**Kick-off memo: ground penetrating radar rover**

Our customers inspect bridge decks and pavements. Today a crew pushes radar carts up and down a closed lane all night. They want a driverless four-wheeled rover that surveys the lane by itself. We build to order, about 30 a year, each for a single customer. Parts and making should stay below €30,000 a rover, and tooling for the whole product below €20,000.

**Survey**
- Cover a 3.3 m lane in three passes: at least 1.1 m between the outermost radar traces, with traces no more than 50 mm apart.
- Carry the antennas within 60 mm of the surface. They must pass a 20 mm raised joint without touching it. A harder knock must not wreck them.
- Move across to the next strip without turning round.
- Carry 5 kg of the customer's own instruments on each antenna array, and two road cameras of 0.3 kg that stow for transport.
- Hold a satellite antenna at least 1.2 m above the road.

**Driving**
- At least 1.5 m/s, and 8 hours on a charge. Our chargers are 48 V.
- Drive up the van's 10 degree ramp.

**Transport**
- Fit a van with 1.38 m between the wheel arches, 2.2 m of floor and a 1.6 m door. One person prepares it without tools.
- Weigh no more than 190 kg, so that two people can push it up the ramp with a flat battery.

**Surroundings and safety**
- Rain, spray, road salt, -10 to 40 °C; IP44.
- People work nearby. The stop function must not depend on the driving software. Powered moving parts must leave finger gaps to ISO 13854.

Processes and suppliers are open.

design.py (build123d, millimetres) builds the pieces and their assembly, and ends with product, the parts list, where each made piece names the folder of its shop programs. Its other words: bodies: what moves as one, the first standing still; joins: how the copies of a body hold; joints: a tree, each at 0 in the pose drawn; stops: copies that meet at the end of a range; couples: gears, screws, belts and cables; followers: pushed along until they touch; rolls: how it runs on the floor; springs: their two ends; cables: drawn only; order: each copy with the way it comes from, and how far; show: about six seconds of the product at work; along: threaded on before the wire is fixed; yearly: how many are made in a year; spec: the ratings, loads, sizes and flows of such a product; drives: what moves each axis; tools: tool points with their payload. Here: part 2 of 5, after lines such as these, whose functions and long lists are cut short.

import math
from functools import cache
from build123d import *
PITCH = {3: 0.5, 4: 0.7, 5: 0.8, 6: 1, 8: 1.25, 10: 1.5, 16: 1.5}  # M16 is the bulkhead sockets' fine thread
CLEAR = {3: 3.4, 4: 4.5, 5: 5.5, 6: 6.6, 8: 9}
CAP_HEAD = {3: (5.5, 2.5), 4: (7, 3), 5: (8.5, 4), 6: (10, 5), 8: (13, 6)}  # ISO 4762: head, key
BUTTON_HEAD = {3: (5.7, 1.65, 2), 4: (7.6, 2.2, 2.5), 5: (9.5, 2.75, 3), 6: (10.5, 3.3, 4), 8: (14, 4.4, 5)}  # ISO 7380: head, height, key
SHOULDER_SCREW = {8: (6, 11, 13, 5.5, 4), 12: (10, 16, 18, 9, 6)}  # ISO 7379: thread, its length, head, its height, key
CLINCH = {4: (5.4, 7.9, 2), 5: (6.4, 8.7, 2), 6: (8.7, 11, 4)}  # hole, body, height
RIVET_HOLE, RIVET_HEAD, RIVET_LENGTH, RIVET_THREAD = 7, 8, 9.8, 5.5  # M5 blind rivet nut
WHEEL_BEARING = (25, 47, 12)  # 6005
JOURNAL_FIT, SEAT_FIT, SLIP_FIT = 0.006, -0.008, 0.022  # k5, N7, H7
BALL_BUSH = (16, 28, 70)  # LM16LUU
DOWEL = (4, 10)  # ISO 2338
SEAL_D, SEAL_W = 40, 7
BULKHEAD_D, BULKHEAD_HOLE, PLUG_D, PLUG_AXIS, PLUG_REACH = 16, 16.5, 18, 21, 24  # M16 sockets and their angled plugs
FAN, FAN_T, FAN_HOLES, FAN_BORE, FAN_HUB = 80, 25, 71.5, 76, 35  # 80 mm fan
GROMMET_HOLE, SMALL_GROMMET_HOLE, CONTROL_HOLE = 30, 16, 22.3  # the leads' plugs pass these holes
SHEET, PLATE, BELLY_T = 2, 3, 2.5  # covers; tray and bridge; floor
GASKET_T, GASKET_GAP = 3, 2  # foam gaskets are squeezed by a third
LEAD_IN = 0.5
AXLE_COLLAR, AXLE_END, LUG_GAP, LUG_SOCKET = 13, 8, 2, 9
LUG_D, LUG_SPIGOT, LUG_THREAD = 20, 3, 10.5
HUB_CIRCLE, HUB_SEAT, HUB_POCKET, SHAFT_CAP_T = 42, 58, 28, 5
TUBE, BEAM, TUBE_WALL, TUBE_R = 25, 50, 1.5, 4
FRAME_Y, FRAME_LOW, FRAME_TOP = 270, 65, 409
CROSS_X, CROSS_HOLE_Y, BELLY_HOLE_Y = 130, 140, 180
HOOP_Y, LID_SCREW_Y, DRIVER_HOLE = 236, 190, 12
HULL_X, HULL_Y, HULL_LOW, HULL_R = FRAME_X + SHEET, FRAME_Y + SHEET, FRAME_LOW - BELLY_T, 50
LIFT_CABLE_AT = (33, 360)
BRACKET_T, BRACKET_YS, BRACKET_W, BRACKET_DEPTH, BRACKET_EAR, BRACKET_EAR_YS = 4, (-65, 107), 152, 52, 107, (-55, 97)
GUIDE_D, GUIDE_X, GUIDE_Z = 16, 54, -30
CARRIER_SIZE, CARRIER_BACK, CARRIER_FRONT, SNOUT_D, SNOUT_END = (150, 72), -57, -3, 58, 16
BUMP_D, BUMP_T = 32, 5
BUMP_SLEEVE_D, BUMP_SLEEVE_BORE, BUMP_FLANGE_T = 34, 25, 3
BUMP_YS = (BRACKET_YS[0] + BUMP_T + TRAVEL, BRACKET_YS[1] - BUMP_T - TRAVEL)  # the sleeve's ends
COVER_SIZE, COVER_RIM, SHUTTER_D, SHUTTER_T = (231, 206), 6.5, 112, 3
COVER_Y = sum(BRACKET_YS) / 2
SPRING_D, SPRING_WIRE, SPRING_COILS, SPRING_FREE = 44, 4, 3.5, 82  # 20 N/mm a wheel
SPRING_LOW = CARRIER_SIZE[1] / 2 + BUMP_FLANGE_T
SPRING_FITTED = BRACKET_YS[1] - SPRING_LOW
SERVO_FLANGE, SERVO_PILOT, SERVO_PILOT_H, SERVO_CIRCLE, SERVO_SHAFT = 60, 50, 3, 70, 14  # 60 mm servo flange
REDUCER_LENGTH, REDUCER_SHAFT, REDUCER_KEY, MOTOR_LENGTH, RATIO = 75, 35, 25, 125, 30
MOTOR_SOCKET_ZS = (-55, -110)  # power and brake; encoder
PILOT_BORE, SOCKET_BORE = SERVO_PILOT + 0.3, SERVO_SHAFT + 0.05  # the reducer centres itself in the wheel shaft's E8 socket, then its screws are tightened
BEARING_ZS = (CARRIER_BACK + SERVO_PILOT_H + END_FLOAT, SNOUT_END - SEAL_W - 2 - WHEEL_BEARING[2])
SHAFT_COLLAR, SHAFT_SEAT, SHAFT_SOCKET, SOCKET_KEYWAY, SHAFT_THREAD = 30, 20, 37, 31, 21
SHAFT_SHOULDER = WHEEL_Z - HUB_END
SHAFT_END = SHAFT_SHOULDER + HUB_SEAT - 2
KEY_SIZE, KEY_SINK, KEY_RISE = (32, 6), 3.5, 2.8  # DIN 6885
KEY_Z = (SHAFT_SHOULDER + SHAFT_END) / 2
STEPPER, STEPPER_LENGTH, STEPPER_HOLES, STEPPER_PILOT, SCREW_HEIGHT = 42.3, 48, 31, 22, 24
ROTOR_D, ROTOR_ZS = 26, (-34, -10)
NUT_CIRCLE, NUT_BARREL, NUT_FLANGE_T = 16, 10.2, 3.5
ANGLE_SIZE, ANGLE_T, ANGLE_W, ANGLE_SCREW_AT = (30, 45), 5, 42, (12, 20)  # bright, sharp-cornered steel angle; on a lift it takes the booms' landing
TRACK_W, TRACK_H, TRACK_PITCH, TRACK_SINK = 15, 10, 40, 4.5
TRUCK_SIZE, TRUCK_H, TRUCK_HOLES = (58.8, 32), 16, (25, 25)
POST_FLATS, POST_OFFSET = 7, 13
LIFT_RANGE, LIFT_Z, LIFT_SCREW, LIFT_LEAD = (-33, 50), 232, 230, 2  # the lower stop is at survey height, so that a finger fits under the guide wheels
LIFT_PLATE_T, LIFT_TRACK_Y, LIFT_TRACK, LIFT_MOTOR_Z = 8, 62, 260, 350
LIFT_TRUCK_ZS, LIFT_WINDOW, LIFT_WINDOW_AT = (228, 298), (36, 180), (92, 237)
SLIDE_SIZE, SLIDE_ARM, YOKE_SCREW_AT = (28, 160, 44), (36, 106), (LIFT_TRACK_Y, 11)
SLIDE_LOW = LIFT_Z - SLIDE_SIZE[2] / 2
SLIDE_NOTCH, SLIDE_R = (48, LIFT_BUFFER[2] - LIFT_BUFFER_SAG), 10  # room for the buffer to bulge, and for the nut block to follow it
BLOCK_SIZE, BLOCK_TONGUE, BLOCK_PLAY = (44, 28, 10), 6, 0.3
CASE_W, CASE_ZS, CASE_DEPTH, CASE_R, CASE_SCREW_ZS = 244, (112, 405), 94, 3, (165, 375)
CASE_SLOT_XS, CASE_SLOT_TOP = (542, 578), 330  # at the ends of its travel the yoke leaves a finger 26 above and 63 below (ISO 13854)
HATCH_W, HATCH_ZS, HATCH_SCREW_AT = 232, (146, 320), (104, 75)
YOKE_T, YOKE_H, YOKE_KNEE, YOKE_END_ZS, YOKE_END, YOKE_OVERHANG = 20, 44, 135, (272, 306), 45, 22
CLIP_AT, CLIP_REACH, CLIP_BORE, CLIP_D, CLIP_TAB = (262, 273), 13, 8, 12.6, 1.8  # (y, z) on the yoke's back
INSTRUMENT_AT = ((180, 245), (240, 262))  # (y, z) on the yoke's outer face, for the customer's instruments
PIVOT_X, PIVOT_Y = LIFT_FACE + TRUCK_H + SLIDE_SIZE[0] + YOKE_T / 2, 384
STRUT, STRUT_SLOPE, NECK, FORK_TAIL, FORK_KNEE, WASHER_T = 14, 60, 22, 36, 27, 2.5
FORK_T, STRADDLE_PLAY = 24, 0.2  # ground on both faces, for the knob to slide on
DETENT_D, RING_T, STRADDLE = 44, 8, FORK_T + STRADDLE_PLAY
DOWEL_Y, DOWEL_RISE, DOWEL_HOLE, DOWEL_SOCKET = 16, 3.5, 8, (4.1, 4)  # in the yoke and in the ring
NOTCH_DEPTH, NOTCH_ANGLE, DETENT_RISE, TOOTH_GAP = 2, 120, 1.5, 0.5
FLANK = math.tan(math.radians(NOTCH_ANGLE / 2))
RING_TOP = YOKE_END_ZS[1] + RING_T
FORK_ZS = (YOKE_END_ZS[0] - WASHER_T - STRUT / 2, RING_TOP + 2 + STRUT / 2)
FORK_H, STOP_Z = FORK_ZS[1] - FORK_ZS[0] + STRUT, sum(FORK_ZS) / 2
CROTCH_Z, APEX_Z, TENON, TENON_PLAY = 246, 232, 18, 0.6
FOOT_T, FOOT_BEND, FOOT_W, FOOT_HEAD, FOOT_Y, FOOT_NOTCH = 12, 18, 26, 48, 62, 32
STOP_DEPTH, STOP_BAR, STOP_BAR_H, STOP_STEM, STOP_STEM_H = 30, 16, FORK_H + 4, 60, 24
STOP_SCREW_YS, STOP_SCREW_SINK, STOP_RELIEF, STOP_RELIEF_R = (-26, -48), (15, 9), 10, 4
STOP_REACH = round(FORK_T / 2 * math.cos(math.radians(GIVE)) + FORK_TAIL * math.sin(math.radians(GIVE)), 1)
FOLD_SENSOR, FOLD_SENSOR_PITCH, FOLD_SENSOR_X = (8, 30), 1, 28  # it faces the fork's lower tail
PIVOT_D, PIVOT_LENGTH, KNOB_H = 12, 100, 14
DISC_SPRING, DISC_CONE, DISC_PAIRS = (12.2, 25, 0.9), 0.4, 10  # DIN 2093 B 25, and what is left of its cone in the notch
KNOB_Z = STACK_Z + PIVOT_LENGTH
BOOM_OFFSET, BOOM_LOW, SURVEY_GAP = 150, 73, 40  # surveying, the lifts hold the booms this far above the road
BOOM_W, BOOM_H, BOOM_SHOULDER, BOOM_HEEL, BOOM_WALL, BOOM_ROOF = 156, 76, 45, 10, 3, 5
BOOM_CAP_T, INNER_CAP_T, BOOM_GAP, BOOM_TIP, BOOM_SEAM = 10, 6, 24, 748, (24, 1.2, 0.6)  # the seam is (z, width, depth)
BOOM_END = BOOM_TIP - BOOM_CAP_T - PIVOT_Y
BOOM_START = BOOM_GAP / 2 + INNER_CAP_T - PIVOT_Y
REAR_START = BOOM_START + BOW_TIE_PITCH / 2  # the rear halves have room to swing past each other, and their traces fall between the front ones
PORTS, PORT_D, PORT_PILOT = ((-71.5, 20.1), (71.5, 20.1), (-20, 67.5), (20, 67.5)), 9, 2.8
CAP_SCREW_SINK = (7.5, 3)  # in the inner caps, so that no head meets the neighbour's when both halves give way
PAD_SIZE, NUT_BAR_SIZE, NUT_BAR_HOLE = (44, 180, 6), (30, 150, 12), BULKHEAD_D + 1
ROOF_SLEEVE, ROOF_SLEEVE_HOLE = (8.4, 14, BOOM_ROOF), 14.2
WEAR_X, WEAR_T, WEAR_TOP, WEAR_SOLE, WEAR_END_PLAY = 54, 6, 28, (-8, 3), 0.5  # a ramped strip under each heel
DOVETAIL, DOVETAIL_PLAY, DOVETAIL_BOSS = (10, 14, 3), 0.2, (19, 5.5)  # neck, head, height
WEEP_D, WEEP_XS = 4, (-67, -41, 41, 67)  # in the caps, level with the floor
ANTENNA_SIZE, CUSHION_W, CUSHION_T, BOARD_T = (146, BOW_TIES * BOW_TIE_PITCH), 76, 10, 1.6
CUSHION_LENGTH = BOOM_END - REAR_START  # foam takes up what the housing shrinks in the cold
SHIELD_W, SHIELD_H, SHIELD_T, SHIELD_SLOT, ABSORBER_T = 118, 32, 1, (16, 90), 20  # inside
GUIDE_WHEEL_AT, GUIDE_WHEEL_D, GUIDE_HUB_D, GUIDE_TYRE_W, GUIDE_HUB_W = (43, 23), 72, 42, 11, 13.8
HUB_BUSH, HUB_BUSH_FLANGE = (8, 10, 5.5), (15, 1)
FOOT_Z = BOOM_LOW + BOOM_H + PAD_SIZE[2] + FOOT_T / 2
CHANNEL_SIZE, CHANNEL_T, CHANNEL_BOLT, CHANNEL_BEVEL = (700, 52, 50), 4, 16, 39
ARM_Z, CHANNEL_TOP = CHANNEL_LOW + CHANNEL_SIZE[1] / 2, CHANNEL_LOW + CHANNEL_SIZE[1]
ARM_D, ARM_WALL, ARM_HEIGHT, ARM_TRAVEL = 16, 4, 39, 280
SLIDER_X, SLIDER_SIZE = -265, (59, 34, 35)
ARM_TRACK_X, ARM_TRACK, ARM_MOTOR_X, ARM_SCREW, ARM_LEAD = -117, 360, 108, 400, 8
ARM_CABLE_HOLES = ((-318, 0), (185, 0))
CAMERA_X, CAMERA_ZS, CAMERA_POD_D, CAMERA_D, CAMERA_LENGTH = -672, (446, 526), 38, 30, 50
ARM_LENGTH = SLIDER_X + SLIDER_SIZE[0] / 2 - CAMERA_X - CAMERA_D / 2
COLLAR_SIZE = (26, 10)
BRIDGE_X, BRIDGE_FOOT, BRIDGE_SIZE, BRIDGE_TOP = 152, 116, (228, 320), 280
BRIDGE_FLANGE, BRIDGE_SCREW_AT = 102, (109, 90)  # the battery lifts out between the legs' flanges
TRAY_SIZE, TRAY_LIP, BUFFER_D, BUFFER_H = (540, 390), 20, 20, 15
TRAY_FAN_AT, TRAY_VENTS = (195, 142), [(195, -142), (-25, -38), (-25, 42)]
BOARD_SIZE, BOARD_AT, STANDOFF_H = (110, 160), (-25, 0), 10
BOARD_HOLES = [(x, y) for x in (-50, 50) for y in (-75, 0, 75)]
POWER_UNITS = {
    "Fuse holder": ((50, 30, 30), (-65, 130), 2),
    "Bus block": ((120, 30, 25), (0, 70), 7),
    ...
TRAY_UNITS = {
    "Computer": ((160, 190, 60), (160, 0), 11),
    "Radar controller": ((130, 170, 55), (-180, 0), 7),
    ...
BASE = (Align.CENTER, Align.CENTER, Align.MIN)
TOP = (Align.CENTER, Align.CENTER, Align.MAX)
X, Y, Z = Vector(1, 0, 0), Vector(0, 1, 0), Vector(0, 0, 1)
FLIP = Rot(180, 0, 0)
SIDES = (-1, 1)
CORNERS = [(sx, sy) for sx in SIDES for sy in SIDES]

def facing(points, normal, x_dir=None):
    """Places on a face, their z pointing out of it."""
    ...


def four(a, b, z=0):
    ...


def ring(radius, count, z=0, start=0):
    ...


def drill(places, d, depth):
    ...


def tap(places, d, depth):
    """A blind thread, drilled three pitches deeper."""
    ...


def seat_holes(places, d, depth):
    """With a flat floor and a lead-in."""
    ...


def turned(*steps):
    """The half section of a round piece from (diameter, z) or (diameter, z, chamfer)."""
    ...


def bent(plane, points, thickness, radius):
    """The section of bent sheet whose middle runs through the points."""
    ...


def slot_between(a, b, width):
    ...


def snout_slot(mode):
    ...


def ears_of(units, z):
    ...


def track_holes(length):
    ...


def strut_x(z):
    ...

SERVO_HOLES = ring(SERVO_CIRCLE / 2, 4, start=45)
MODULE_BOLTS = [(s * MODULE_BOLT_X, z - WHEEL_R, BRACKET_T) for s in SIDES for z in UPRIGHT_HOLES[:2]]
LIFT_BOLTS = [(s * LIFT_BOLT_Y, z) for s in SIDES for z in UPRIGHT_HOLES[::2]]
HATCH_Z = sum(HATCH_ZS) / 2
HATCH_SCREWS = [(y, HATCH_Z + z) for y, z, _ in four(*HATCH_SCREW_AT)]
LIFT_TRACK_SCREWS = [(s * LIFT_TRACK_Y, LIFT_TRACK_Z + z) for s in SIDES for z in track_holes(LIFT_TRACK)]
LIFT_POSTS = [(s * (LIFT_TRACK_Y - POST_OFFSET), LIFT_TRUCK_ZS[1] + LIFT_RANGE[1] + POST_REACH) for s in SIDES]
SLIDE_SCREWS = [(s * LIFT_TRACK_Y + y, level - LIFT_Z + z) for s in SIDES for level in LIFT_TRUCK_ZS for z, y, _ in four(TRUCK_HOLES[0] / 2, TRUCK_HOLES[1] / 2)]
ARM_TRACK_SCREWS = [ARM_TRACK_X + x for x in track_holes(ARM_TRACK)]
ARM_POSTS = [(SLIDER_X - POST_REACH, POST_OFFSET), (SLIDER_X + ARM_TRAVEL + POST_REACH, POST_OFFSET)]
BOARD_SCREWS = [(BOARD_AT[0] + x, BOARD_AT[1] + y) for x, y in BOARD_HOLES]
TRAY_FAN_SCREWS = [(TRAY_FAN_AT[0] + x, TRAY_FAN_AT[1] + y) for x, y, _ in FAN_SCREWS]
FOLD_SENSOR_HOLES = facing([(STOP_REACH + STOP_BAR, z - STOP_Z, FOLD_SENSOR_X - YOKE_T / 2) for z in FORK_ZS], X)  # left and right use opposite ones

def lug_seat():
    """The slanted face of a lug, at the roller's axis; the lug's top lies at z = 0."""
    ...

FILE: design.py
def make_roller_lug():
    d, low = LUG_D - 0.1, lug_seat().origin.Z - LUG_D
    with BuildPart() as lug:
        revolve(turned((0, 0), (d, 0, LEAD_IN), (d, low + 8), (0, low + 8)), Axis.Z)
        split(bisect_by=lug_seat(), keep=Keep.BOTTOM)
        with Locations(lug_seat().location):  # this boss bears on the bearing's inner ring
            Cylinder(AXLE_COLLAR / 2, LUG_GAP, align=BASE)
        drill([lug_seat().offset(LUG_GAP).location], AXLE_END, LUG_GAP + LUG_SOCKET + 1)
        drill([(0, 0, 0)], 6, LUG_THREAD)
    return lug.part


# ---------------------------------------------------------------- drive module
def make_module_bracket():
    mid = BRACKET_T / 2
    low, high = BRACKET_YS[0] - mid, BRACKET_YS[1] + mid
    with BuildPart() as bracket:
        extrude(bent(Plane.YZ, [(low, -BRACKET_DEPTH), (low, mid), (high, mid), (high, -BRACKET_DEPTH)], BRACKET_T, BRACKET_T), amount=BRACKET_W / 2, both=True)
        with BuildSketch():
            with Locations((0, sum(BRACKET_EAR_YS) / 2)):
                RectangleRounded(2 * BRACKET_EAR, BRACKET_EAR_YS[1] - BRACKET_EAR_YS[0], 4)
        extrude(amount=BRACKET_T)
        with BuildSketch():
            snout_slot(Mode.ADD)
        extrude(amount=BRACKET_T, mode=Mode.SUBTRACT)
        drill(MODULE_BOLTS, CLEAR[6], BRACKET_T)
        for y, d in zip(BRACKET_YS, (CLEAR[6], GUIDE_D)):  # the guide shafts go in last, from above
            drill(facing([(s * GUIDE_X, y + math.copysign(BRACKET_T, y), GUIDE_Z) for s in SIDES], (0, y, 0)), d, BRACKET_T)
    return bracket.part


def make_module_cover():
    """Closes the window that the module goes in by, and squeezes the gasket round it."""
    with BuildPart() as cover:
        with BuildSketch():
            with Locations((0, COVER_Y)):
                RectangleRounded(*COVER_SIZE, COVER_RIM)
            snout_slot(Mode.SUBTRACT)
        extrude(amount=SHEET)
        drill([(x, y, SHEET) for x, y, _ in MODULE_BOLTS], CLEAR[6], SHEET)
    return cover.part


def make_module_gasket():
    with BuildPart() as gasket:
        with BuildSketch():
            RectangleRounded(*COVER_SIZE, COVER_RIM)
            Rectangle(*[side - 2 * COVER_RIM for side in COVER_SIZE], mode=Mode.SUBTRACT)
        extrude(amount=GASKET_T)
    return gasket.part


def make_snout_shutter():
    """Stretched over the carrier's snout, it slides on the cover and hides its slot through the whole travel."""
    with BuildPart() as shutter:
        Cylinder(SHUTTER_D / 2, SHUTTER_T, align=BASE)
        drill([(0, 0, SHUTTER_T)], SNOUT_D - 2, SHUTTER_T)
    return shutter.part


def make_guide_shaft():
    length = BRACKET_YS[1] - BRACKET_YS[0] + BRACKET_T + 1
    with BuildPart() as shaft:
        revolve(turned((0, 0), (GUIDE_D, 0, LEAD_IN), (GUIDE_D, length, LEAD_IN), (0, length)), Axis.Z)
        tap(facing([(0, 0, 0)], -Z), 6, 15)
    return shaft.part


def make_bump_sleeve():
    """Holds two long ball bushes through the carrier, whose axle is z = 0. The spring stands on its flange, and its ends meet the rubber rings."""
    (low, high), (_, outside, length), d = BUMP_YS, BALL_BUSH, BUMP_SLEEVE_D - 0.03
    seat, flange = outside + SLIP_FIT, SPRING_LOW - BUMP_FLANGE_T
    with BuildPart() as sleeve:
        revolve(turned((seat, low, LEAD_IN), (d, low, LEAD_IN), (d, flange), (SPRING_D, flange), (SPRING_D, SPRING_LOW), (d, SPRING_LOW), (d, high, LEAD_IN), (seat, high, LEAD_IN),
                       (seat, high - length), (BUMP_SLEEVE_BORE, high - length), (BUMP_SLEEVE_BORE, low + length), (seat, low + length)), Axis.Z)
    return sleeve.part


def make_bump_ring():
    """Ends the wheel's travel, one above and one below."""
    return make_ring(GUIDE_D + 1, BUMP_D, BUMP_T)


def make_spring():
    with BuildPart() as spring:
        Cylinder(SPRING_D / 2, SPRING_FITTED, align=BASE)
        Cylinder(SPRING_D / 2 - SPRING_WIRE, SPRING_FITTED, align=BASE, mode=Mode.SUBTRACT)
    return spring.part


def make_carrier():
    """The wheel bearings and the ball bushes' sleeves slip into their seats, wet with retaining compound."""
    seat, width = WHEEL_BEARING[1] + SLIP_FIT, WHEEL_BEARING[2]
    with BuildPart() as carrier:
        with BuildSketch(Plane.XY.offset(CARRIER_BACK)):
            RectangleRounded(*CARRIER_SIZE, 4)
        extrude(amount=CARRIER_FRONT - CARRIER_BACK)
        with Locations((0, 0, CARRIER_FRONT)):
            Cylinder(SNOUT_D / 2, SNOUT_END - CARRIER_FRONT, align=BASE)
        revolve(turned((0, CARRIER_BACK), (PILOT_BORE + 1, CARRIER_BACK), (PILOT_BORE, CARRIER_BACK + LEAD_IN), (PILOT_BORE, BEARING_ZS[0]), (seat + 1, BEARING_ZS[0]),
                       (seat, BEARING_ZS[0] + LEAD_IN), (seat, BEARING_ZS[1] + width), (SEAL_D, BEARING_ZS[1] + width), (SEAL_D, SNOUT_END - LEAD_IN), (SEAL_D + 1, SNOUT_END),
                       (0, SNOUT_END)), Axis.Z, mode=Mode.SUBTRACT)
        screws = [(x, y, CARRIER_FRONT) for x, y, _ in SERVO_HOLES]
        drill(screws, CLEAR[5], CARRIER_FRONT - CARRIER_BACK)
        drill(screws, 9.5, 5.5)
        seat_holes(facing([(s * GUIDE_X, CARRIER_SIZE[1] / 2, GUIDE_Z) for s in SIDES], Y), BUMP_SLEEVE_D, CARRIER_SIZE[1])
    return carrier.part


def make_wheel_shaft():
    (journal, _, width), start, seat = WHEEL_BEARING, BEARING_ZS[0], SHAFT_SEAT - 0.02
    journal += JOURNAL_FIT
    with BuildPart() as shaft:
        revolve(turned((SOCKET_BORE, start, LEAD_IN), (journal, start, LEAD_IN), (journal, start + width), (SHAFT_COLLAR, start + width), (SHAFT_COLLAR, BEARING_ZS[1]),
                       (journal, BEARING_ZS[1]), (journal, SHAFT_SHOULDER, LEAD_IN), (seat, SHAFT_SHOULDER), (seat, SHAFT_END, LEAD_IN), (0, SHAFT_END),
                       (0, start + SHAFT_SOCKET), (SOCKET_BORE, start + SHAFT_SOCKET)), Axis.Z)
        with Locations((0, 0, start)):  # for the reducer's 5 mm key
            Box(SERVO_SHAFT / 2 + 2.3, 5, SOCKET_KEYWAY, align=(Align.MIN, Align.CENTER, Align.MIN), mode=Mode.SUBTRACT)
        with BuildSketch(Plane(origin=(SHAFT_SEAT / 2, 0, KEY_Z), x_dir=Z, z_dir=X)):
            SlotOverall(*KEY_SIZE)
        extrude(amount=-KEY_SINK, mode=Mode.SUBTRACT)
        tap([(0, 0, SHAFT_END)], 8, SHAFT_THREAD)
    return shaft.part


def make_shaft_cap():
    d = HUB_POCKET - 1
    with BuildPart() as cap:
        revolve(turned((8.5, 0), (d, 0), (d, SHAFT_CAP_T, LEAD_IN), (8.5, SHAFT_CAP_T)), Axis.Z)
    return cap.part


# ---------------------------------------------------------------- lift
def make_motor_angle():
    """The stepper stands on z = 0 with its screw along +z; the foot lies on y = -SCREW_HEIGHT."""
    foot, face = ANGLE_SIZE
    with BuildPart() as angle:
        with BuildSketch(Plane.YZ):
            with Locations((-SCREW_HEIGHT, 0)):
                Rectangle(face, ANGLE_T, align=Align.MIN)
                Rectangle(ANGLE_T, foot, align=Align.MIN)
        extrude(amount=ANGLE_W / 2, both=True)
        drill([(0, 0, ANGLE_T)], STEPPER_PILOT + 0.1, ANGLE_T)
        drill(four(STEPPER_HOLES / 2, STEPPER_HOLES / 2, ANGLE_T), CLEAR[3], ANGLE_T)
        drill(facing([(s * ANGLE_SCREW_AT[0], ANGLE_T - SCREW_HEIGHT, ANGLE_SCREW_AT[1]) for s in SIDES], Y), CLEAR[4], ANGLE_T)
    return angle.part


def make_lift_plate():
    """Its back lies at x = 0."""
    half = CASE_W / 2 - SHEET
    with BuildPart() as plate:
        with BuildSketch(Plane.YZ):
            with Locations((0, sum(CASE_ZS) / 2)):
                RectangleRounded(2 * half, CASE_ZS[1] - CASE_ZS[0] - 2 * SHEET - 2, 4)
            with Locations((0, SLIDE_LOW - BLOCK_SIZE[2] + LIFT_RANGE[0])):  # for the nut block's tongue
                Rectangle(BLOCK_SIZE[1] + 2 * BLOCK_PLAY, LIFT_RANGE[1] - LIFT_RANGE[0] + BLOCK_SIZE[2] + 2, align=(Align.CENTER, Align.MIN), mode=Mode.SUBTRACT)
            with Locations(*[(s * LIFT_WINDOW_AT[0], LIFT_WINDOW_AT[1]) for s in SIDES]):
                SlotOverall(*LIFT_WINDOW[::-1], rotation=90, mode=Mode.SUBTRACT)
            with Locations(*LIFT_BOLTS):
                Circle(CLEAR[6] / 2, mode=Mode.SUBTRACT)
            with Locations(LIFT_CABLE_AT):
                Circle(SMALL_GROMMET_HOLE / 2 + 2.5, mode=Mode.SUBTRACT)
        extrude(amount=LIFT_PLATE_T)
        angle = [(s * ANGLE_SCREW_AT[0], LIFT_MOTOR_Z - ANGLE_SCREW_AT[1]) for s in SIDES]
        for points, d in ((LIFT_TRACK_SCREWS, 3), (LIFT_POSTS + angle, 4)):
            drill(facing([(LIFT_PLATE_T, y, z) for y, z in points], X), d, LIFT_PLATE_T)
        for s in SIDES:
            tap(facing([(LIFT_PLATE_T / 2, s * half, z) for z in CASE_SCREW_ZS], Y * s), 4, 10)
    return plate.part


def make_lift_slide():
    """Its back, which lies on the four rail carriages, is at x = 0. Its buffer only rests on the nut block, so the booms ride up over what their guide wheels or wear strips meet, and land softly."""
    depth, width, height = SLIDE_SIZE
    with BuildPart() as slide:
        with BuildSketch(Plane.YZ) as outline:
            with Locations((0, -height / 2)):
                Rectangle(width, SLIDE_ARM[1], align=(Align.CENTER, Align.MIN))
            fillet(outline.vertices(), 3)
            with Locations((0, height / 2)):  # the motor's angle passes between the arms
                RectangleRounded(width - 2 * SLIDE_ARM[0], SLIDE_ARM[1], SLIDE_R, align=(Align.CENTER, Align.MIN), mode=Mode.SUBTRACT)
            with Locations((0, -height / 2)):  # the buffer is bonded to this notch's roof
                RectangleRounded(SLIDE_NOTCH[0], 2 * SLIDE_NOTCH[1], SLIDE_R, mode=Mode.SUBTRACT)
        extrude(amount=depth)
        screws = facing([(depth, y, z) for y, z in SLIDE_SCREWS], X)
        drill(screws, CLEAR[3], depth)
        drill(screws, 6.5, depth - 16.5)
        tap(facing([(depth, y, z) for y, z, _ in four(*YOKE_SCREW_AT)], X), 6, 17)
        drill([(SCREW_HEIGHT - TRUCK_H, 0, height / 2)], NUT_BARREL + 1.8, height)
    return slide.part


def make_nut_block():
    """Lies on the lead nut's flange, at z = 0; its tongue, in the lift plate's slot, keeps the nut from turning."""
    with BuildPart() as block:
        with Locations((-SCREW_HEIGHT - BLOCK_TONGUE, 0, 0)):
            Box(*BLOCK_SIZE, align=(Align.MIN, Align.CENTER, Align.MIN))
        drill([(0, 0, BLOCK_SIZE[2])], NUT_BARREL + 0.3, BLOCK_SIZE[2])
        drill([(0, s * NUT_CIRCLE / 2, BLOCK_SIZE[2]) for s in SIDES], 3, BLOCK_SIZE[2])
    return block.part


def make_lift_case():
    """A tray with its open side on the hull, at x = 0."""
    front, half, high, z = CASE_DEPTH - SHEET / 2, CASE_W / 2, (CASE_ZS[1] - CASE_ZS[0]) / 2, sum(CASE_ZS) / 2
    mid, corner = SHEET / 2, CASE_R + SHEET
    with BuildPart() as case:
        extrude(bent(Plane.XY.offset(z), [(0, mid - half), (front, mid - half), (front, half - mid), (0, half - mid)], SHEET, CASE_R), amount=high - corner, both=True)
        extrude(bent(Plane.XZ, [(0, z - high + mid), (front, z - high + mid), (front, z + high - mid), (0, z + high - mid)], SHEET, CASE_R), amount=half - corner, both=True)
        wing = (Align.MIN, Align.CENTER, Align.CENTER)  # the flanges widen to meet at the corners
        with Locations(*[(0, s * (half - mid), z) for s in SIDES]):
            Box(CASE_DEPTH - corner - 2, SHEET, 2 * (high - SHEET - 0.4), align=wing)
        with Locations(*[(0, 0, z + s * (high - mid)) for s in SIDES]):
            Box(CASE_DEPTH - corner - 2, CASE_W, SHEET, align=wing)
        with BuildSketch(Plane.XZ) as cuts:
            with Locations((CASE_SLOT_XS[0] - HULL_X, CASE_ZS[0] + SHEET)):  # open at the bottom, so that it drains
                Rectangle(CASE_SLOT_XS[1] - CASE_SLOT_XS[0], CASE_SLOT_TOP - CASE_ZS[0] - SHEET, align=Align.MIN)
            fillet(cuts.vertices().group_by(Axis.Y)[-1], 8)
            with Locations(*[(LIFT_PLATE_T / 2, z) for z in CASE_SCREW_ZS]):
                Circle(CLEAR[4] / 2)
        extrude(amount=half, both=True, mode=Mode.SUBTRACT)
        with BuildSketch(Plane.YZ.offset(CASE_DEPTH)):
            with Locations((0, HATCH_Z)):
                RectangleRounded(2 * HATCH_SCREW_AT[0] - 24, 2 * HATCH_SCREW_AT[1], 8)
            with Locations(*HATCH_SCREWS):
                Circle(CLINCH[4][0] / 2)
        extrude(amount=-SHEET, mode=Mode.SUBTRACT)
    return case.part


def make_lift_hatch():
    with BuildPart() as hatch:
        with BuildSketch():
            RectangleRounded(HATCH_W, HATCH_ZS[1] - HATCH_ZS[0], 3)
            with Locations(*four(*HATCH_SCREW_AT)):
                Circle(CLEAR[4] / 2, mode=Mode.SUBTRACT)
        extrude(amount=SHEET)
    return hatch.part


def make_yoke():
    """Its middle plane is x = 0."""
    low, high, end, elbow = LIFT_Z - YOKE_H / 2, LIFT_Z + YOKE_H / 2, PIVOT_Y + YOKE_OVERHANG, PIVOT_Y - YOKE_END
    half = [(YOKE_KNEE, low), (elbow, YOKE_END_ZS[0]), (end, YOKE_END_ZS[0]), (end, YOKE_END_ZS[1]), (elbow - 6, YOKE_END_ZS[1]), (YOKE_KNEE - 6, high)]
    with BuildPart() as yoke:
        with BuildSketch(Plane.YZ) as outline:
            Polygon(*half, *[(-y, z) for y, z in half[::-1]], align=None)
            fillet(outline.vertices().filter_by(lambda v: abs(v.X) < PIVOT_Y), 40)
        extrude(amount=YOKE_T / 2, both=True)
        drill(facing([(YOKE_T / 2, y, LIFT_Z + z) for y, z, _ in four(*YOKE_SCREW_AT)], X), CLEAR[6], YOKE_T)
        drill([(0, s * PIVOT_Y, YOKE_END_ZS[1]) for s in SIDES], PIVOT_D, YOKE_END_ZS[1] - YOKE_END_ZS[0])
        drill(facing([(-YOKE_T / 2, s * (PIVOT_Y + y), STOP_Z) for s in SIDES for y in STOP_SCREW_YS], -X), 8, YOKE_T)
        drill([(0, s * PIVOT_Y + t * DOWEL_Y, YOKE_END_ZS[1]) for s, t in CORNERS], DOWEL[0], DOWEL_HOLE)
        tap(facing([(-YOKE_T / 2, s * CLIP_AT[0], CLIP_AT[1]) for s in SIDES], -X), 5, 10)
        tap(facing([(YOKE_T / 2, s * y, z) for s in SIDES for y, z in INSTRUMENT_AT], X), 6, 12)
    return yoke.part


def make_fold_stop():
    """Lies on the yoke's back, z = 0, with x outboard from the pivot. The fork's side meets its bar when folded, and the fork's tails when the boom is pushed back."""
    with BuildPart() as stop:
        with BuildSketch() as outline:
            with Locations((STOP_REACH, 0)):
                Rectangle(STOP_BAR, STOP_BAR_H, align=(Align.MIN, Align.CENTER))
                Rectangle(STOP_STEM + STOP_REACH, STOP_STEM_H, align=(Align.MAX, Align.CENTER))
            fillet(outline.vertices().filter_by(lambda v: abs(v.Y) < STOP_STEM_H), 4.5)
            chamfer(outline.vertices().group_by(Axis.X)[-1], 1)
        extrude(amount=STOP_DEPTH)
        with Locations((YOKE_OVERHANG, 0, 0)):  # the fork is wider than the yoke
            Box(STOP_BAR, STOP_BAR_H, (FORK_T - YOKE_T) / 2, align=(Align.MIN, Align.CENTER, Align.MIN), mode=Mode.SUBTRACT)
        with BuildSketch():  # room for the notch ring and the knob
            with Locations(*[(0, s * (STOP_STEM_H + STOP_BAR_H) / 2) for s in SIDES]):
                RectangleRounded(2 * YOKE_OVERHANG, STOP_BAR_H, STOP_RELIEF_R)
        extrude(amount=STOP_RELIEF, mode=Mode.SUBTRACT)
        screws = [(y, 0, STOP_DEPTH) for y in STOP_SCREW_YS]
        drill(screws, CLEAR[8], STOP_DEPTH)
        drill(screws, *STOP_SCREW_SINK)
        drill(FOLD_SENSOR_HOLES, FOLD_SENSOR[0], STOP_BAR)
    return stop.part


# ---------------------------------------------------------------- hanger and boom
def apex():
    """Where the fork ends and the foot begins: x runs down the strut."""
    a = math.radians(STRUT_SLOPE)
    return Plane(origin=(strut_x(APEX_Z), 0, APEX_Z), x_dir=(math.cos(a), 0, -math.sin(a)), z_dir=(math.sin(a), 0, math.cos(a)))


def make_hanger_fork():
    """Its neck ends as a tenon in the foot's head. Fork and foot bear the wheels' rated push at either end of the half boom."""
    end = apex().from_local_coords((TENON, 0, 0))
    with BuildPart() as fork:
        with BuildSketch(Plane.XZ):
            for z in FORK_ZS:
                with Locations((FORK_KNEE, z)):
                    Rectangle(FORK_KNEE + FORK_TAIL, STRUT, align=(Align.MAX, Align.CENTER))
            slot_between((FORK_KNEE, FORK_ZS[1]), (strut_x(APEX_Z), APEX_Z), STRUT)
            slot_between((FORK_KNEE, FORK_ZS[0]), (strut_x(CROTCH_Z) - 2, CROTCH_Z), STRUT)
            slot_between((strut_x(CROTCH_Z), CROTCH_Z), (end.X, end.Z), NECK)
        extrude(amount=FORK_T / 2, both=True)
        split(bisect_by=Plane(origin=end, z_dir=apex().x_dir), keep=Keep.BOTTOM)
        drill([(0, 0, FORK_ZS[1] + STRUT / 2)], PIVOT_D, FORK_H)
    return fork.part


def make_hanger_foot():
    heel = (strut_x(FOOT_Z), FOOT_Z)
    run = math.dist(heel, (strut_x(APEX_Z), APEX_Z)) - (FOOT_BEND + FOOT_T / 2) * math.tan(math.radians(STRUT_SLOPE / 2)) - 3
    knee, outer, inner = apex().from_local_coords((run, 0, 0)), FOOT_Y + FOOT_W / 2, FOOT_Y - FOOT_W / 2
    with BuildPart() as foot:
        with BuildSketch(apex()):
            half = [(0, FOOT_HEAD / 2), (4, FOOT_HEAD / 2), (run, outer), (run, inner)]
            Polygon(*[(u, -v) for u, v in half], (run - FOOT_NOTCH, 0), *half[::-1], align=None)
            Rectangle(2 * TENON, FORK_T + TENON_PLAY, mode=Mode.SUBTRACT)
        extrude(amount=FOOT_T / 2, both=True)
        for s in SIDES:
            extrude(bent(Plane.XZ.offset(s * FOOT_Y), [(knee.X, knee.Z), heel, (BOOM_OFFSET + PAD_SIZE[0] / 2, FOOT_Z)], FOOT_T, FOOT_BEND), amount=FOOT_W / 2, both=True)
        drill([(BOOM_OFFSET, s * FOOT_Y, FOOT_Z + FOOT_T / 2) for s in SIDES], CLEAR[8], FOOT_T)
    return foot.part


def make_notch_ring():
    """Lies on two dowels in the yoke's end, at z = 0. Its notches are the spread and the folded position"""
    with BuildPart() as notched:
        Cylinder(DETENT_D / 2, RING_T, align=BASE)
        with BuildSketch(Plane.XZ, Plane.YZ):
            Polygon((0, RING_T - NOTCH_DEPTH), (FLANK * NOTCH_DEPTH, RING_T), (-FLANK * NOTCH_DEPTH, RING_T), align=None)
        extrude(amount=DETENT_D, both=True, mode=Mode.SUBTRACT)
        drill([(0, 0, RING_T)], PIVOT_D + 0.2, RING_T)
        drill(facing([(0, s * DOWEL_Y, 0) for s in SIDES], -Z), *DOWEL_SOCKET)
    return notched.part


def make_fold_knob():
    """Its roof, at z = 0, is screwed onto the pivot pin's shoulder; its legs straddle the fork and end in two teeth. The disc springs pull these into the
    notches with 1.1 kN: the fold holds 22 N m, comes back by itself from 6 degrees off, and gives way at 33 N m, 90 N at the boom's end."""
    apex, legs = RING_TOP - NOTCH_DEPTH - KNOB_Z, RING_TOP + TOOTH_GAP - KNOB_Z
    root, tip = NOTCH_DEPTH + TOOTH_GAP, NOTCH_DEPTH - DETENT_RISE
    with BuildPart() as knob:
        revolve(turned((10, apex), (DETENT_D, apex), (DETENT_D, KNOB_H, 2), (10, KNOB_H)), Axis.Z)
        with BuildSketch(Plane.XZ):
            Polygon((DETENT_D, apex), (DETENT_D, legs), (FLANK * root, legs), (FLANK * tip, apex + tip), (0, apex + tip), (0, apex), align=None)
            mirror(about=Plane.YZ)
        extrude(amount=DETENT_D, both=True, mode=Mode.SUBTRACT)
        Box(DETENT_D, STRADDLE, -apex, align=TOP, mode=Mode.SUBTRACT)
    return knob.part


def boom_outline(wall=0, roof=0):
    with BuildSketch() as outline:
        with Locations((0, wall)):
            Rectangle(BOOM_W - 2 * wall, BOOM_H - wall - roof, align=(Align.CENTER, Align.MIN))
        fillet(outline.vertices().group_by(Axis.Y)[-1], BOOM_SHOULDER - wall)
        fillet(outline.vertices().group_by(Axis.Y)[0], BOOM_HEEL - wall)
    return outline.sketch


def dovetail(play=0):
    neck, head, height = DOVETAIL
    return [(neck / 2 + play, 0), (head / 2 + play, height + play), (-head / 2 - play, height + play), (-neck / 2 - play, 0)]

def boom_section():
    """With grooves for the wear strips, and screw ports; the lower two keep the antenna's shield down, the upper two have lips that carry the nut bar."""
    lip, web, (level, width, depth) = BOOM_H - BOOM_ROOF - NUT_BAR_SIZE[2] - 0.4, NUT_BAR_SIZE[0] / 2 + 2, BOOM_SEAM
    with BuildSketch(Plane.XZ) as section:
        add(boom_outline())
        add(boom_outline(BOOM_WALL, BOOM_ROOF), mode=Mode.SUBTRACT)
        with Locations(*PORTS):
            Circle(PORT_D / 2)
        with Locations(*[(s * web, lip) for s in SIDES]):
            Rectangle(BOOM_WALL, BOOM_H - lip, align=(Align.CENTER, Align.MIN))
        with Locations(*[(s * (web - 2), lip) for s in SIDES]):
            Rectangle(BOOM_WALL + 4, BOOM_WALL, align=(Align.CENTER, Align.MAX))
        with Locations(*[(s * WEAR_X, 0) for s in SIDES]):
            Rectangle(*DOVETAIL_BOSS, align=(Align.CENTER, Align.MIN))
            Polygon(*dovetail(DOVETAIL_PLAY), align=None, mode=Mode.SUBTRACT)
        with Locations(*PORTS):
            Circle(PORT_PILOT / 2, mode=Mode.SUBTRACT)
        with Locations(*[(s * BOOM_W / 2, level) for s in SIDES]):
            Rectangle(2 * depth, width, mode=Mode.SUBTRACT)
    return section.sketch


def housing_from(start):
    with BuildPart() as housing:
        extrude(boom_section(), amount=BOOM_END, dir=Y)
        extrude(boom_section(), amount=-start, dir=-Y)
        drill([(0, s * FOOT_Y, BOOM_H) for s in SIDES], ROOF_SLEEVE_HOLE, BOOM_ROOF)
        drill([(0, 0, BOOM_H)], BULKHEAD_HOLE, BOOM_ROOF)
    return housing.part


def make_boom_housing():
    return housing_from(BOOM_START)


def make_rear_housing():
    return housing_from(REAR_START)


def wear_section():
    """Its long ramp lies toward +x and runs on from the housing's heel."""
    inner, outer = WEAR_SOLE
    with BuildSketch(Plane.XZ) as section:
        Polygon((-WEAR_TOP / 2, 0), (inner, -WEAR_T), (outer, -WEAR_T), (WEAR_TOP / 2, 0), *dovetail(), align=None)
    return section.sketch


def wear_strip(start):
    """Takes what the boom rides over; with a cap off, it slides out"""
    with BuildPart() as strip:
        extrude(wear_section(), amount=(BOOM_END - start) / 2 - WEAR_END_PLAY, both=True)
    return strip.part


def make_wear_strip():
    return wear_strip(BOOM_START)


def make_rear_wear_strip():
    return wear_strip(REAR_START)


def boom_cap(thickness, wheels):
    with BuildPart() as cap:
        extrude(boom_outline(), amount=thickness)
        drill([(x, y, thickness) for x, y in PORTS], 4, thickness)
        drill([(x, BOOM_WALL + WEEP_D / 2, thickness) for x in WEEP_XS], WEEP_D, thickness)
        if wheels:
            drill([(s * GUIDE_WHEEL_AT[0], GUIDE_WHEEL_AT[1], thickness) for s in SIDES], 6, thickness)
        else:
            drill([(x, y, thickness) for x, y in PORTS], *CAP_SCREW_SINK)
    return cap.part


def make_inner_cap():
    return boom_cap(INNER_CAP_T, wheels=False)


def make_outer_cap():
    return boom_cap(BOOM_CAP_T, wheels=True)


def boom_strip(size, screw_hole, cable_hole):
    with BuildPart() as strip:
        with BuildSketch():
            RectangleRounded(*size[:2], 12)
        extrude(amount=size[2])
        drill([(0, s * FOOT_Y, size[2]) for s in SIDES], screw_hole, size[2])
        drill([(0, 0, size[2])], cable_hole, size[2])
    return strip.part


def make_boom_pad():
    """Bonded over the roof's three holes with PU sealant. The foot screws clamp it on two sleeves, so the plastic's creep can't slacken them."""
    return boom_strip(PAD_SIZE, CLEAR[8], BULKHEAD_D)


def make_nut_bar():
    return boom_strip(NUT_BAR_SIZE, 8, NUT_BAR_HOLE)


def foam_strip(length):
    with BuildPart() as strip:
        with BuildSketch():
            RectangleRounded(CUSHION_W, length, 3)
        extrude(amount=CUSHION_T)
    return strip.part


def make_antenna_cushion():
    return foam_strip(CUSHION_LENGTH)


def make_boom_spacer():
    """Fills the rest of a front housing's floor"""
    return foam_strip(REAR_START - BOOM_START)


def make_antenna_shield():
    """A hood over the bow ties, so that they radiate downward only. Conductive tape bonds its flanges, at z = 0, to the board's ground"""
    mid = SHIELD_T / 2
    half = [(ANTENNA_SIZE[0] / 2, mid), (SHIELD_W / 2 + mid, mid), (SHIELD_W / 2 + mid, SHIELD_H + mid)]
    with BuildPart() as shield:
        extrude(bent(Plane.XZ, half + [(-x, z) for x, z in half[::-1]], SHIELD_T, SHIELD_T), amount=ANTENNA_SIZE[1] / 2, both=True)
        with BuildSketch(Plane.XY.offset(SHIELD_H)):
            SlotOverall(*SHIELD_SLOT[::-1], rotation=90)
        extrude(amount=SHIELD_T, mode=Mode.SUBTRACT)
    return shield.part


def make_antenna_absorber():
    """Carbon-loaded foam under the shield's roof, which would echo"""
    with BuildPart() as absorber:
        with BuildSketch():
            RectangleRounded(SHIELD_W - 2 * SHIELD_T, ANTENNA_SIZE[1], 3)
            SlotOverall(*SHIELD_SLOT[::-1], rotation=90, mode=Mode.SUBTRACT)
        extrude(amount=ABSORBER_T)
    return absorber.part


def make_antenna_board():
    with BuildPart() as board:
        Box(*ANTENNA_SIZE, BOARD_T, align=BASE)
    return board.part


def make_guide_hub():
    inner, bore = GUIDE_HUB_W - GUIDE_TYRE_W, HUB_BUSH[1]
    with BuildPart() as hub:
        revolve(turned((bore, 0), (16, 0), (16, inner), (GUIDE_HUB_D, inner), (GUIDE_HUB_D, GUIDE_HUB_W), (bore, GUIDE_HUB_W)), Axis.Z)
    return hub.part


def make_guide_tyre():
    with BuildPart() as tyre:
        Cylinder(GUIDE_WHEEL_D / 2, GUIDE_TYRE_W)
        fillet(tyre.edges().filter_by(GeomType.CIRCLE), 5)
        Cylinder(GUIDE_HUB_D / 2, GUIDE_TYRE_W, mode=Mode.SUBTRACT)
    return tyre.part


# ---------------------------------------------------------------- camera arm
def make_arm_channel():
    length, width, depth = CHANNEL_SIZE
    with BuildPart() as channel:
        with Locations((0, 0, -CHANNEL_T)):
            Box(length, width, depth, align=BASE)
        Box(length, width - 2 * CHANNEL_T, depth, align=BASE, mode=Mode.SUBTRACT)
        for s in SIDES:  # the ends follow the lid's slanted corners
            split(bisect_by=Plane(origin=(s * length / 2, 0, -CHANNEL_T), z_dir=(s, 0, math.tan(math.radians(CHANNEL_BEVEL)))), keep=Keep.BOTTOM)
        drill(four(CROSS_X, CHANNEL_BOLT), CLEAR[5], CHANNEL_T)
        drill([(x, 0, 0) for x in ARM_TRACK_SCREWS], 3, CHANNEL_T)
        drill(ARM_POSTS + [(ARM_MOTOR_X - ANGLE_SCREW_AT[1], s * ANGLE_SCREW_AT[0]) for s in SIDES], 4, CHANNEL_T)
        drill(ARM_CABLE_HOLES, SMALL_GROMMET_HOLE, CHANNEL_T)
    return channel.part


def make_arm_slider():
    """Its underside, on the rail's carriage, is z = 0."""
    length, width, height = SLIDER_SIZE
    with BuildPart() as slider:
        with BuildSketch(Plane.YZ) as outline:
            Rectangle(width, height, align=(Align.CENTER, Align.MIN))
            fillet(outline.vertices(), 2)
        extrude(amount=length / 2, both=True)
        drill(facing([(length / 2, 0, SCREW_HEIGHT - TRUCK_H)], X), NUT_BARREL + 0.3, length)
        drill(facing([(length / 2, 0, ARM_HEIGHT - TRUCK_H)], X), ARM_D + 0.1, length)
        tap(facing([(length / 2, s * NUT_CIRCLE / 2, SCREW_HEIGHT - TRUCK_H) for s in SIDES], X), 3, 7.5)
        screws = four(TRUCK_HOLES[0] / 2, TRUCK_HOLES[1] / 2, height)
        drill(screws, CLEAR[3], height)
        drill(screws, 6, height - 16.5)
    return slider.part


def make_camera_arm():
    with BuildPart() as arm:
        Cylinder(ARM_D / 2, ARM_LENGTH, align=BASE)
        Cylinder(ARM_D / 2 - ARM_WALL, ARM_LENGTH, align=BASE, mode=Mode.SUBTRACT)
    return arm.part


def make_arm_collar():
    d, length = COLLAR_SIZE
    with BuildPart() as collar:
        revolve(turned((ARM_D + 0.1, 0, LEAD_IN), (d, 0, 2), (d, length, 2), (ARM_D + 0.1, length)), Axis.Z)
    return collar.part


def make_camera_pod():
    """A cup that opens downward; the arm's axis is z = 0."""
    low, high = (z - ARM_Z for z in CAMERA_ZS)
    with BuildPart() as pod:
        revolve(turned((CAMERA_D, low, LEAD_IN), (CAMERA_POD_D, low, 1), (CAMERA_POD_D, high, 3), (0, high), (0, high - 5), (CAMERA_D, high - 5)), Axis.Z)
        drill(facing([(CAMERA_POD_D / 2, 0, 0)], X), ARM_D + 0.1, CAMERA_POD_D / 2)
        drill(facing([(CAMERA_POD_D / 2, 0, low + CAMERA_LENGTH / 2)], X), 4, CAMERA_POD_D / 2)
    return pod.part


# ---------------------------------------------------------------- electrics
def make_bridge_leg():
    """One stands on each side of the battery."""
    mid, low, top = PLATE / 2, FRAME_LOW + TUBE, BRIDGE_TOP - PLATE
    with BuildPart() as leg:
        extrude(bent(Plane.XZ, [(BRIDGE_FOOT, low + mid), (BRIDGE_X - mid, low + mid), (BRIDGE_X - mid, top - mid), (BRIDGE_FLANGE, top - mid)], PLATE, PLATE),
                amount=BRIDGE_SIZE[1] / 2, both=True)
        with BuildSketch(Plane.YZ):
            with Locations((0, (low + top) / 2)):
                with GridLocations(150, 0, 2, 1):
                    RectangleRounded(120, 130, 15)
        extrude(amount=BRIDGE_X, mode=Mode.SUBTRACT)
        drill([(CROSS_X, s * CROSS_HOLE_Y, low + PLATE) for s in SIDES], CLEAR[5], PLATE)
        drill([(CROSS_X, s * CROSS_HOLE_Y, top) for s in SIDES], DRIVER_HOLE, PLATE)
        drill([(BRIDGE_SCREW_AT[0], s * BRIDGE_SCREW_AT[1], top) for s in SIDES], CLINCH[4][0], PLATE)
    return leg.part


def make_power_bridge():
    """Lies on the legs and carries the power parts; it lifts out between the frame's cross tubes, and then the battery does. Its top face is z = 0."""
    with BuildPart() as bridge:
        with BuildSketch():
            RectangleRounded(*BRIDGE_SIZE, 5)
        extrude(amount=-PLATE)
        drill(four(*BRIDGE_SCREW_AT), CLEAR[4], PLATE)
        drill(ears_of(POWER_UNITS, 0), CLINCH[4][0], PLATE)
    return bridge.part


def make_tray():
    """Its top face is z = 0."""
    mid, half = -PLATE / 2, TRAY_SIZE[1] / 2
    with BuildPart() as tray:
        extrude(bent(Plane.YZ, [(-half, TRAY_LIP), (-half, mid), (half, mid), (half, TRAY_LIP)], PLATE, PLATE), amount=TRAY_SIZE[0] / 2, both=True)
        drill(four(CROSS_X, CROSS_HOLE_Y), CLEAR[5], PLATE)
        drill(ears_of(TRAY_UNITS, 0) + TRAY_FAN_SCREWS, CLINCH[4][0], PLATE)
        drill([TRAY_FAN_AT] + TRAY_VENTS, FAN_BORE, PLATE)
        drill(BOARD_SCREWS, 4.2, PLATE)
    return tray.part


def make_motion_board():
    with BuildPart() as board:
        Box(*BOARD_SIZE, BOARD_T, align=BASE)
        drill([(x, y, BOARD_T) for x, y in BOARD_HOLES], 3.2, BOARD_T)
    return board.part


# ---------------------------------------------------------------- bought parts
@cache
def make_cap_screw(d, length):
    head, key = CAP_HEAD[d]
    with BuildPart() as screw:
        revolve(turned((0, -length), (d, -length, 0.1 * d), (d, 0), (head, 0), (head, d, 0.1 * d), (0, d)), Axis.Z)
        with BuildSketch(Plane.XY.offset(d)):
            RegularPolygon(key / 2, 6, major_radius=False)
        extrude(amount=-0.55 * d, mode=Mode.SUBTRACT)
    return screw.part


@cache
def make_button_screw(d, length):
    head, height, key = BUTTON_HEAD[d]
    with BuildPart() as screw:
        with BuildSketch(Plane.XZ):
            with BuildLine():
                Polyline((0.65 * key, height), (0, height), (0, -length), (0.4 * d, -length), (d / 2, 0.1 * d - length), (d / 2, 0), (head / 2, 0), (head / 2, 0.15 * height))
                RadiusArc((head / 2, 0.15 * height), (0.65 * key, height), -0.7 * head)
            make_face()
        revolve(axis=Axis.Z)
        with BuildSketch(Plane.XY.offset(height)):
            RegularPolygon(key / 2, 6, major_radius=False)
        extrude(amount=-0.65 * height, mode=Mode.SUBTRACT)
    return screw.part


@cache
def make_tapping_screw(length):
    with BuildPart() as screw:
        revolve(turned((0, -length), (0.7, -length), (3.5, 2.8 - length), (3.5, 0), (6.6, 0), (6.6, 2.9, 1.1), (0, 2.9)), Axis.Z)
        with Locations((0, 0, 2.9)):
            Box(3.4, 0.8, 1.6, align=TOP, mode=Mode.SUBTRACT)
            Box(0.8, 3.4, 1.6, align=TOP, mode=Mode.SUBTRACT)
    return screw.part


def make_shoulder_screw(d, length):
    """Its shoulder bears on z = 0."""
    size, reach, head, height, key = SHOULDER_SCREW[d]
    neck, relief = size - 1.4 * PITCH[size], 0.43 * size
    with BuildPart() as screw:
        revolve(turned((0, -reach), (size, -reach, 0.1 * size), (size, -relief), (neck, -relief), (neck, 0), (d - 0.03, 0), (d - 0.03, length), (head, length),
                       (head, length + height, LEAD_IN), (0, length + height)), Axis.Z)
        with BuildSketch(Plane.XY.offset(length + height)):
            RegularPolygon(key / 2, 6, major_radius=False)
        extrude(amount=-0.6 * height, mode=Mode.SUBTRACT)
    return screw.part


def make_tow_eye():
    """DIN 580 M8"""
    with BuildPart() as eye:
        revolve(turned((0, -13), (8, -13, 0.8), (8, 0), (20, 0), (20, 2.7), (4.5, 6), (0, 6)), Axis.Z)
        with Locations(Pos(0, 0, 18.5) * Rot(90, 0, 0)):
            Torus(14, 4)
    return eye.part


def make_set_screw():
    with BuildPart() as screw:
        revolve(turned((0, -4), (4, -4, 0.45), (4, 0), (0, 0)), Axis.Z)
        with BuildSketch():
            RegularPolygon(1, 6, major_radius=False)
        extrude(amount=-1.5, mode=Mode.SUBTRACT)
    return screw.part


@cache
def make_nut(d, flats, height, insert=0):
    with BuildPart() as nut:
        with BuildSketch():
            RegularPolygon(flats / 2, 6, major_radius=False)
        extrude(amount=height)
        if insert:
            Cylinder(0.47 * flats, height + insert, align=BASE)
        drill([(0, 0, height + insert)], d, height + insert)
    return nut.part


@cache
def make_ring(bore, outside, height):
    with BuildPart() as washer:
        Cylinder(outside / 2, height, align=BASE)
        drill([(0, 0, height)], bore, height)
    return washer.part


@cache
def make_clinch_nut(d):
    hole, body, height = CLINCH[d]
    with BuildPart() as nut:
        revolve(turned((d, -0.9), (hole, -0.9), (hole, 0), (body, 0), (body, height), (d, height)), Axis.Z)
    return nut.part


def make_rivet_nut():
    sink, neck = (RIVET_HEAD - RIVET_HOLE) / 2, RIVET_THREAD - RIVET_LENGTH
    with BuildPart() as nut:
        revolve(turned((5.6, 0), (RIVET_HEAD, 0), (RIVET_HOLE, -sink), (RIVET_HOLE, -RIVET_LENGTH, 0.4), (5, -RIVET_LENGTH), (5, neck), (5.6, neck)), Axis.Z)
    return nut.part


def make_ball_bush():
    bore, outside, length = BALL_BUSH
    with BuildPart() as bush:
        revolve(turned((bore + 0.04, 0), (outside, 0, LEAD_IN), (outside, length, LEAD_IN), (bore + 0.04, length)), Axis.Z)
    return bush.part


def make_disc_spring():
    """Nested pairs in series, as loaded; they touch on narrow lands."""
    (bore, outside, _), thickness, land = DISC_SPRING, 2 * DISC_SPRING[2], 0.6
    with BuildPart() as stack:
        disc = turned((bore, 0), (bore + land, 0), (outside, DISC_CONE), (outside, thickness + DISC_CONE), (outside - land, thickness + DISC_CONE), (bore, thickness))
        pitch = 2 * (thickness + DISC_CONE)
        for k in range(DISC_PAIRS // 2):
            for place in (Pos(0, 0, k * pitch), Pos(0, 0, (k + 1) * pitch) * FLIP):
                revolve(place * disc, Axis.Z)
    return stack.part


def make_dowel():
    d, length = DOWEL
    with BuildPart() as dowel:
        revolve(turned((0, 0), (d, 0, 0.4), (d, length, 0.4), (0, length)), Axis.Z)
    return dowel.part


def make_fold_sensor():
    """Its sensing face is z = 0."""
    d, length = FOLD_SENSOR
    with BuildPart() as sensor:
        revolve(turned((0, 0), (d, 0, LEAD_IN), (d, length, LEAD_IN), (0, length)), Axis.Z)
    return sensor.part


def make_hub_bush():
    """The flange bears on z = 0."""
    (bore, outside, length), (flange, thickness) = HUB_BUSH, HUB_BUSH_FLANGE
    bore, outside, low = bore + 0.06, outside + 0.04, thickness - length
    with BuildPart() as bush:
        revolve(turned((bore, low), (outside, low, 0.4), (outside, 0), (flange, 0), (flange, thickness), (bore, thickness)), Axis.Z)
    return bush.part


def make_cable_clip():
    """Its screw stands at the origin; the cable runs along y."""
    with BuildPart() as clip:
        with BuildSketch(Plane.XZ):
            with Locations((CLIP_REACH, CLIP_D / 2)):
                Circle(CLIP_D / 2)
            with Locations((-6, 0)):
                Rectangle(CLIP_REACH + 6, CLIP_TAB, align=Align.MIN)
            with Locations((CLIP_REACH, CLIP_D / 2)):
                Circle(CLIP_BORE / 2, mode=Mode.SUBTRACT)
        extrude(amount=6, both=True)
        drill([(0, 0, CLIP_TAB)], 5.3, CLIP_TAB)
    return clip.part


def make_inner_ring(sizes):
    bore, outside, width = sizes
    return make_ring(bore, bore + 0.32 * (outside - bore), width)


def make_outer_ring(sizes):
    bore, outside, width = sizes
    return make_ring(bore + 0.32 * (outside - bore) + 0.4, outside, width)


def make_shaft_seal():
    d = WHEEL_BEARING[0]
    with BuildPart() as seal:
        revolve(turned((d + 3, 0), (SEAL_D, 0, 0.5), (SEAL_D, SEAL_W, 0.5), (SEAL_D - 4, SEAL_W), (SEAL_D - 4, 2), (d + 5, 2), (d + 5, 6.5), (d + 3, 6.5), (d, 5), (d + 3, 2)), Axis.Z)
    return seal.part


def make_key():
    with BuildPart() as key:
        with BuildSketch():
            SlotOverall(*KEY_SIZE)
        extrude(amount=KEY_SIZE[1])
    return key.part


def make_reducer_case():
    """Output face at z = 0, the motor's face at -REDUCER_LENGTH."""
    with BuildPart() as case:
        Cylinder(SERVO_FLANGE / 2 - 0.5, REDUCER_LENGTH, align=TOP)
        for top, height in ((0, 13), (24 - REDUCER_LENGTH, 24)):
            with BuildSketch(Plane.XY.offset(top)):
                RectangleRounded(SERVO_FLANGE, SERVO_FLANGE, 4)
            extrude(amount=-height)
        Cylinder(SERVO_PILOT / 2 - 0.01, SERVO_PILOT_H, align=BASE)
        drill([(0, 0, SERVO_PILOT_H)], 41, SERVO_PILOT_H)
        drill([(0, 0, 0)], 30.2, REDUCER_LENGTH)
        drill([(0, 0, 3 - REDUCER_LENGTH)], SERVO_PILOT, 3)
        drill(SERVO_HOLES, 5, 13)
        drill(facing([(x, y, -REDUCER_LENGTH) for x, y, _ in SERVO_HOLES], -Z), 4, 12)
    return case.part


def make_reducer_output():
    with BuildPart() as output:
        revolve(turned((0, -20), (10.1, -20), (10.1, -38), (30, -38), (30, 0), (17, 0), (17, SERVO_PILOT_H), (SERVO_SHAFT - 0.01, SERVO_PILOT_H),
                       (SERVO_SHAFT - 0.01, REDUCER_SHAFT, LEAD_IN), (0, REDUCER_SHAFT)), Axis.Z)
        with Locations((0, 0, REDUCER_SHAFT - REDUCER_KEY - 2.5)):
            Box(SERVO_SHAFT / 2 + 2, 4.98, REDUCER_KEY, align=(Align.MIN, Align.CENTER, Align.MIN))
    return output.part


def make_reducer_input():
    """The sun gear's hub, keyed to the motor's shaft."""
    with BuildPart() as hub:
        revolve(turned((0, -20.1), (10, -20.1), (10, -38.1), (30, -38.1), (30, 4 - REDUCER_LENGTH), (0, 4 - REDUCER_LENGTH)), Axis.Z)
        with Locations((0, 0, -REDUCER_LENGTH)):
            Cylinder(SERVO_SHAFT / 2, 30, align=BASE, mode=Mode.SUBTRACT)
            Box(SERVO_SHAFT / 2 + 2.3, 5, 30, align=(Align.MIN, Align.CENTER, Align.MIN), mode=Mode.SUBTRACT)
    return hub.part


def make_motor_case():
    """Flange at z = 0; behind it the stator, the brake and the encoder's cap."""
    with BuildPart() as case:
        with BuildSketch():
            RectangleRounded(SERVO_FLANGE, SERVO_FLANGE, 4)
        extrude(amount=-7)
        with BuildSketch() as section:
            Rectangle(SERVO_FLANGE, SERVO_FLANGE)
            chamfer(section.vertices(), 17)
        extrude(amount=-MOTOR_LENGTH)
        for z in (-68, -100):
            with Locations((0, 0, z)):
                Box(SERVO_FLANGE, SERVO_FLANGE, 1, mode=Mode.SUBTRACT)
                Cylinder(SERVO_FLANGE / 2 - 1, 1)
        Cylinder(SERVO_PILOT / 2 - 0.01, 3, align=BASE)
        with Locations(*facing([(0, SERVO_FLANGE / 2, z) for z in MOTOR_SOCKET_ZS], Y)):
            Box(18, 18, 12, align=BASE)
        drill([(0, 0, 3)], SERVO_SHAFT + 0.2, 112)
        drill([(0, 0, -14)], 31, 48)
        drill(SERVO_HOLES, CLEAR[4], 7)
    return case.part


def make_motor_rotor():
    with BuildPart() as rotor:
        revolve(turned((0, -108.8), (SERVO_SHAFT, -108.8), (SERVO_SHAFT, -61.8), (30, -61.8), (30, -14.2), (SERVO_SHAFT, -14.2), (SERVO_SHAFT, 30, LEAD_IN), (0, 30)), Axis.Z)
        with Locations((0, 0, 8)):
            Box(SERVO_SHAFT / 2 + 2, 5, 20, align=(Align.MIN, Align.CENTER, Align.MIN))
    return rotor.part


def make_stepper(plug):
    with BuildPart() as stepper:
        Box(STEPPER, STEPPER, STEPPER_LENGTH, align=TOP)
        chamfer(stepper.edges().filter_by(Axis.Z), 4.5)
        Cylinder(STEPPER_PILOT / 2, 2, align=BASE)
        drill([(0, 0, 2)], 8.2, 42)
        drill([(0, 0, ROTOR_ZS[1] + 0.1)], ROTOR_D + 0.4, ROTOR_ZS[1] - ROTOR_ZS[0] + 0.2)
        drill(four(STEPPER_HOLES / 2, STEPPER_HOLES / 2), 3, 4.5)
        with Locations(plug):  # socket for the leads
            Box(16, 6, 4, align=TOP)
    return stepper.part


def make_lead_screw(length):
    """With the stepper's rotor."""
    with BuildPart() as screw:
        revolve(turned((0, -39.8), (8, -39.8), (8, length, 0.8), (0, length)), Axis.Z)
        with Locations((0, 0, ROTOR_ZS[0])):
            Cylinder(ROTOR_D / 2, ROTOR_ZS[1] - ROTOR_ZS[0], align=BASE)
    return screw.part


def make_lead_nut():
    """The flange bears on z = 0."""
    with BuildPart() as nut:
        revolve(turned((8.1, -5), (NUT_BARREL, -5), (NUT_BARREL, -NUT_FLANGE_T), (22, -NUT_FLANGE_T), (22, 0), (NUT_BARREL, 0), (NUT_BARREL, 10), (8.1, 10)), Axis.Z)
        drill(ring(NUT_CIRCLE / 2, 4), 3.5, NUT_FLANGE_T)
    return nut.part


def track_section(play):
    half = [(TRACK_W / 2 + play, -play), (TRACK_W / 2 + play, 4.5), (6.3 + play, 5.8), (6.3 + play, 6.8), (TRACK_W / 2 + play, 8), (TRACK_W / 2 + play, TRACK_H + play)]
    with BuildSketch(Plane.YZ) as section:
        Polygon(*half, *[(-y, z) for y, z in half[::-1]], align=None)
    return section.sketch


def make_track(length):
    with BuildPart() as track:
        extrude(track_section(0), amount=length / 2, both=True)
        holes = [(x, 0, TRACK_H) for x in track_holes(length)]
        drill(holes, 3.5, TRACK_H)
        drill(holes, 6, TRACK_SINK)
    return track.part


def make_truck():
    with BuildPart() as truck:
        with Locations((0, 0, TRUCK_H)):
            Box(*TRUCK_SIZE, TRUCK_H - 4, align=TOP)
        extrude(track_section(0.1), amount=TRUCK_SIZE[0], both=True, mode=Mode.SUBTRACT)
        drill(four(TRUCK_HOLES[0] / 2, TRUCK_HOLES[1] / 2, TRUCK_H), 3, 4)
    return truck.part


def make_stop_post():
    with BuildPart() as post:
        with BuildSketch():
            RegularPolygon(POST_FLATS / 2, 6, major_radius=False, rotation=30)
        extrude(amount=10)
        Cylinder(2, 8, align=TOP)
        drill([(0, 0, 10)], 4, 6)
    return post.part
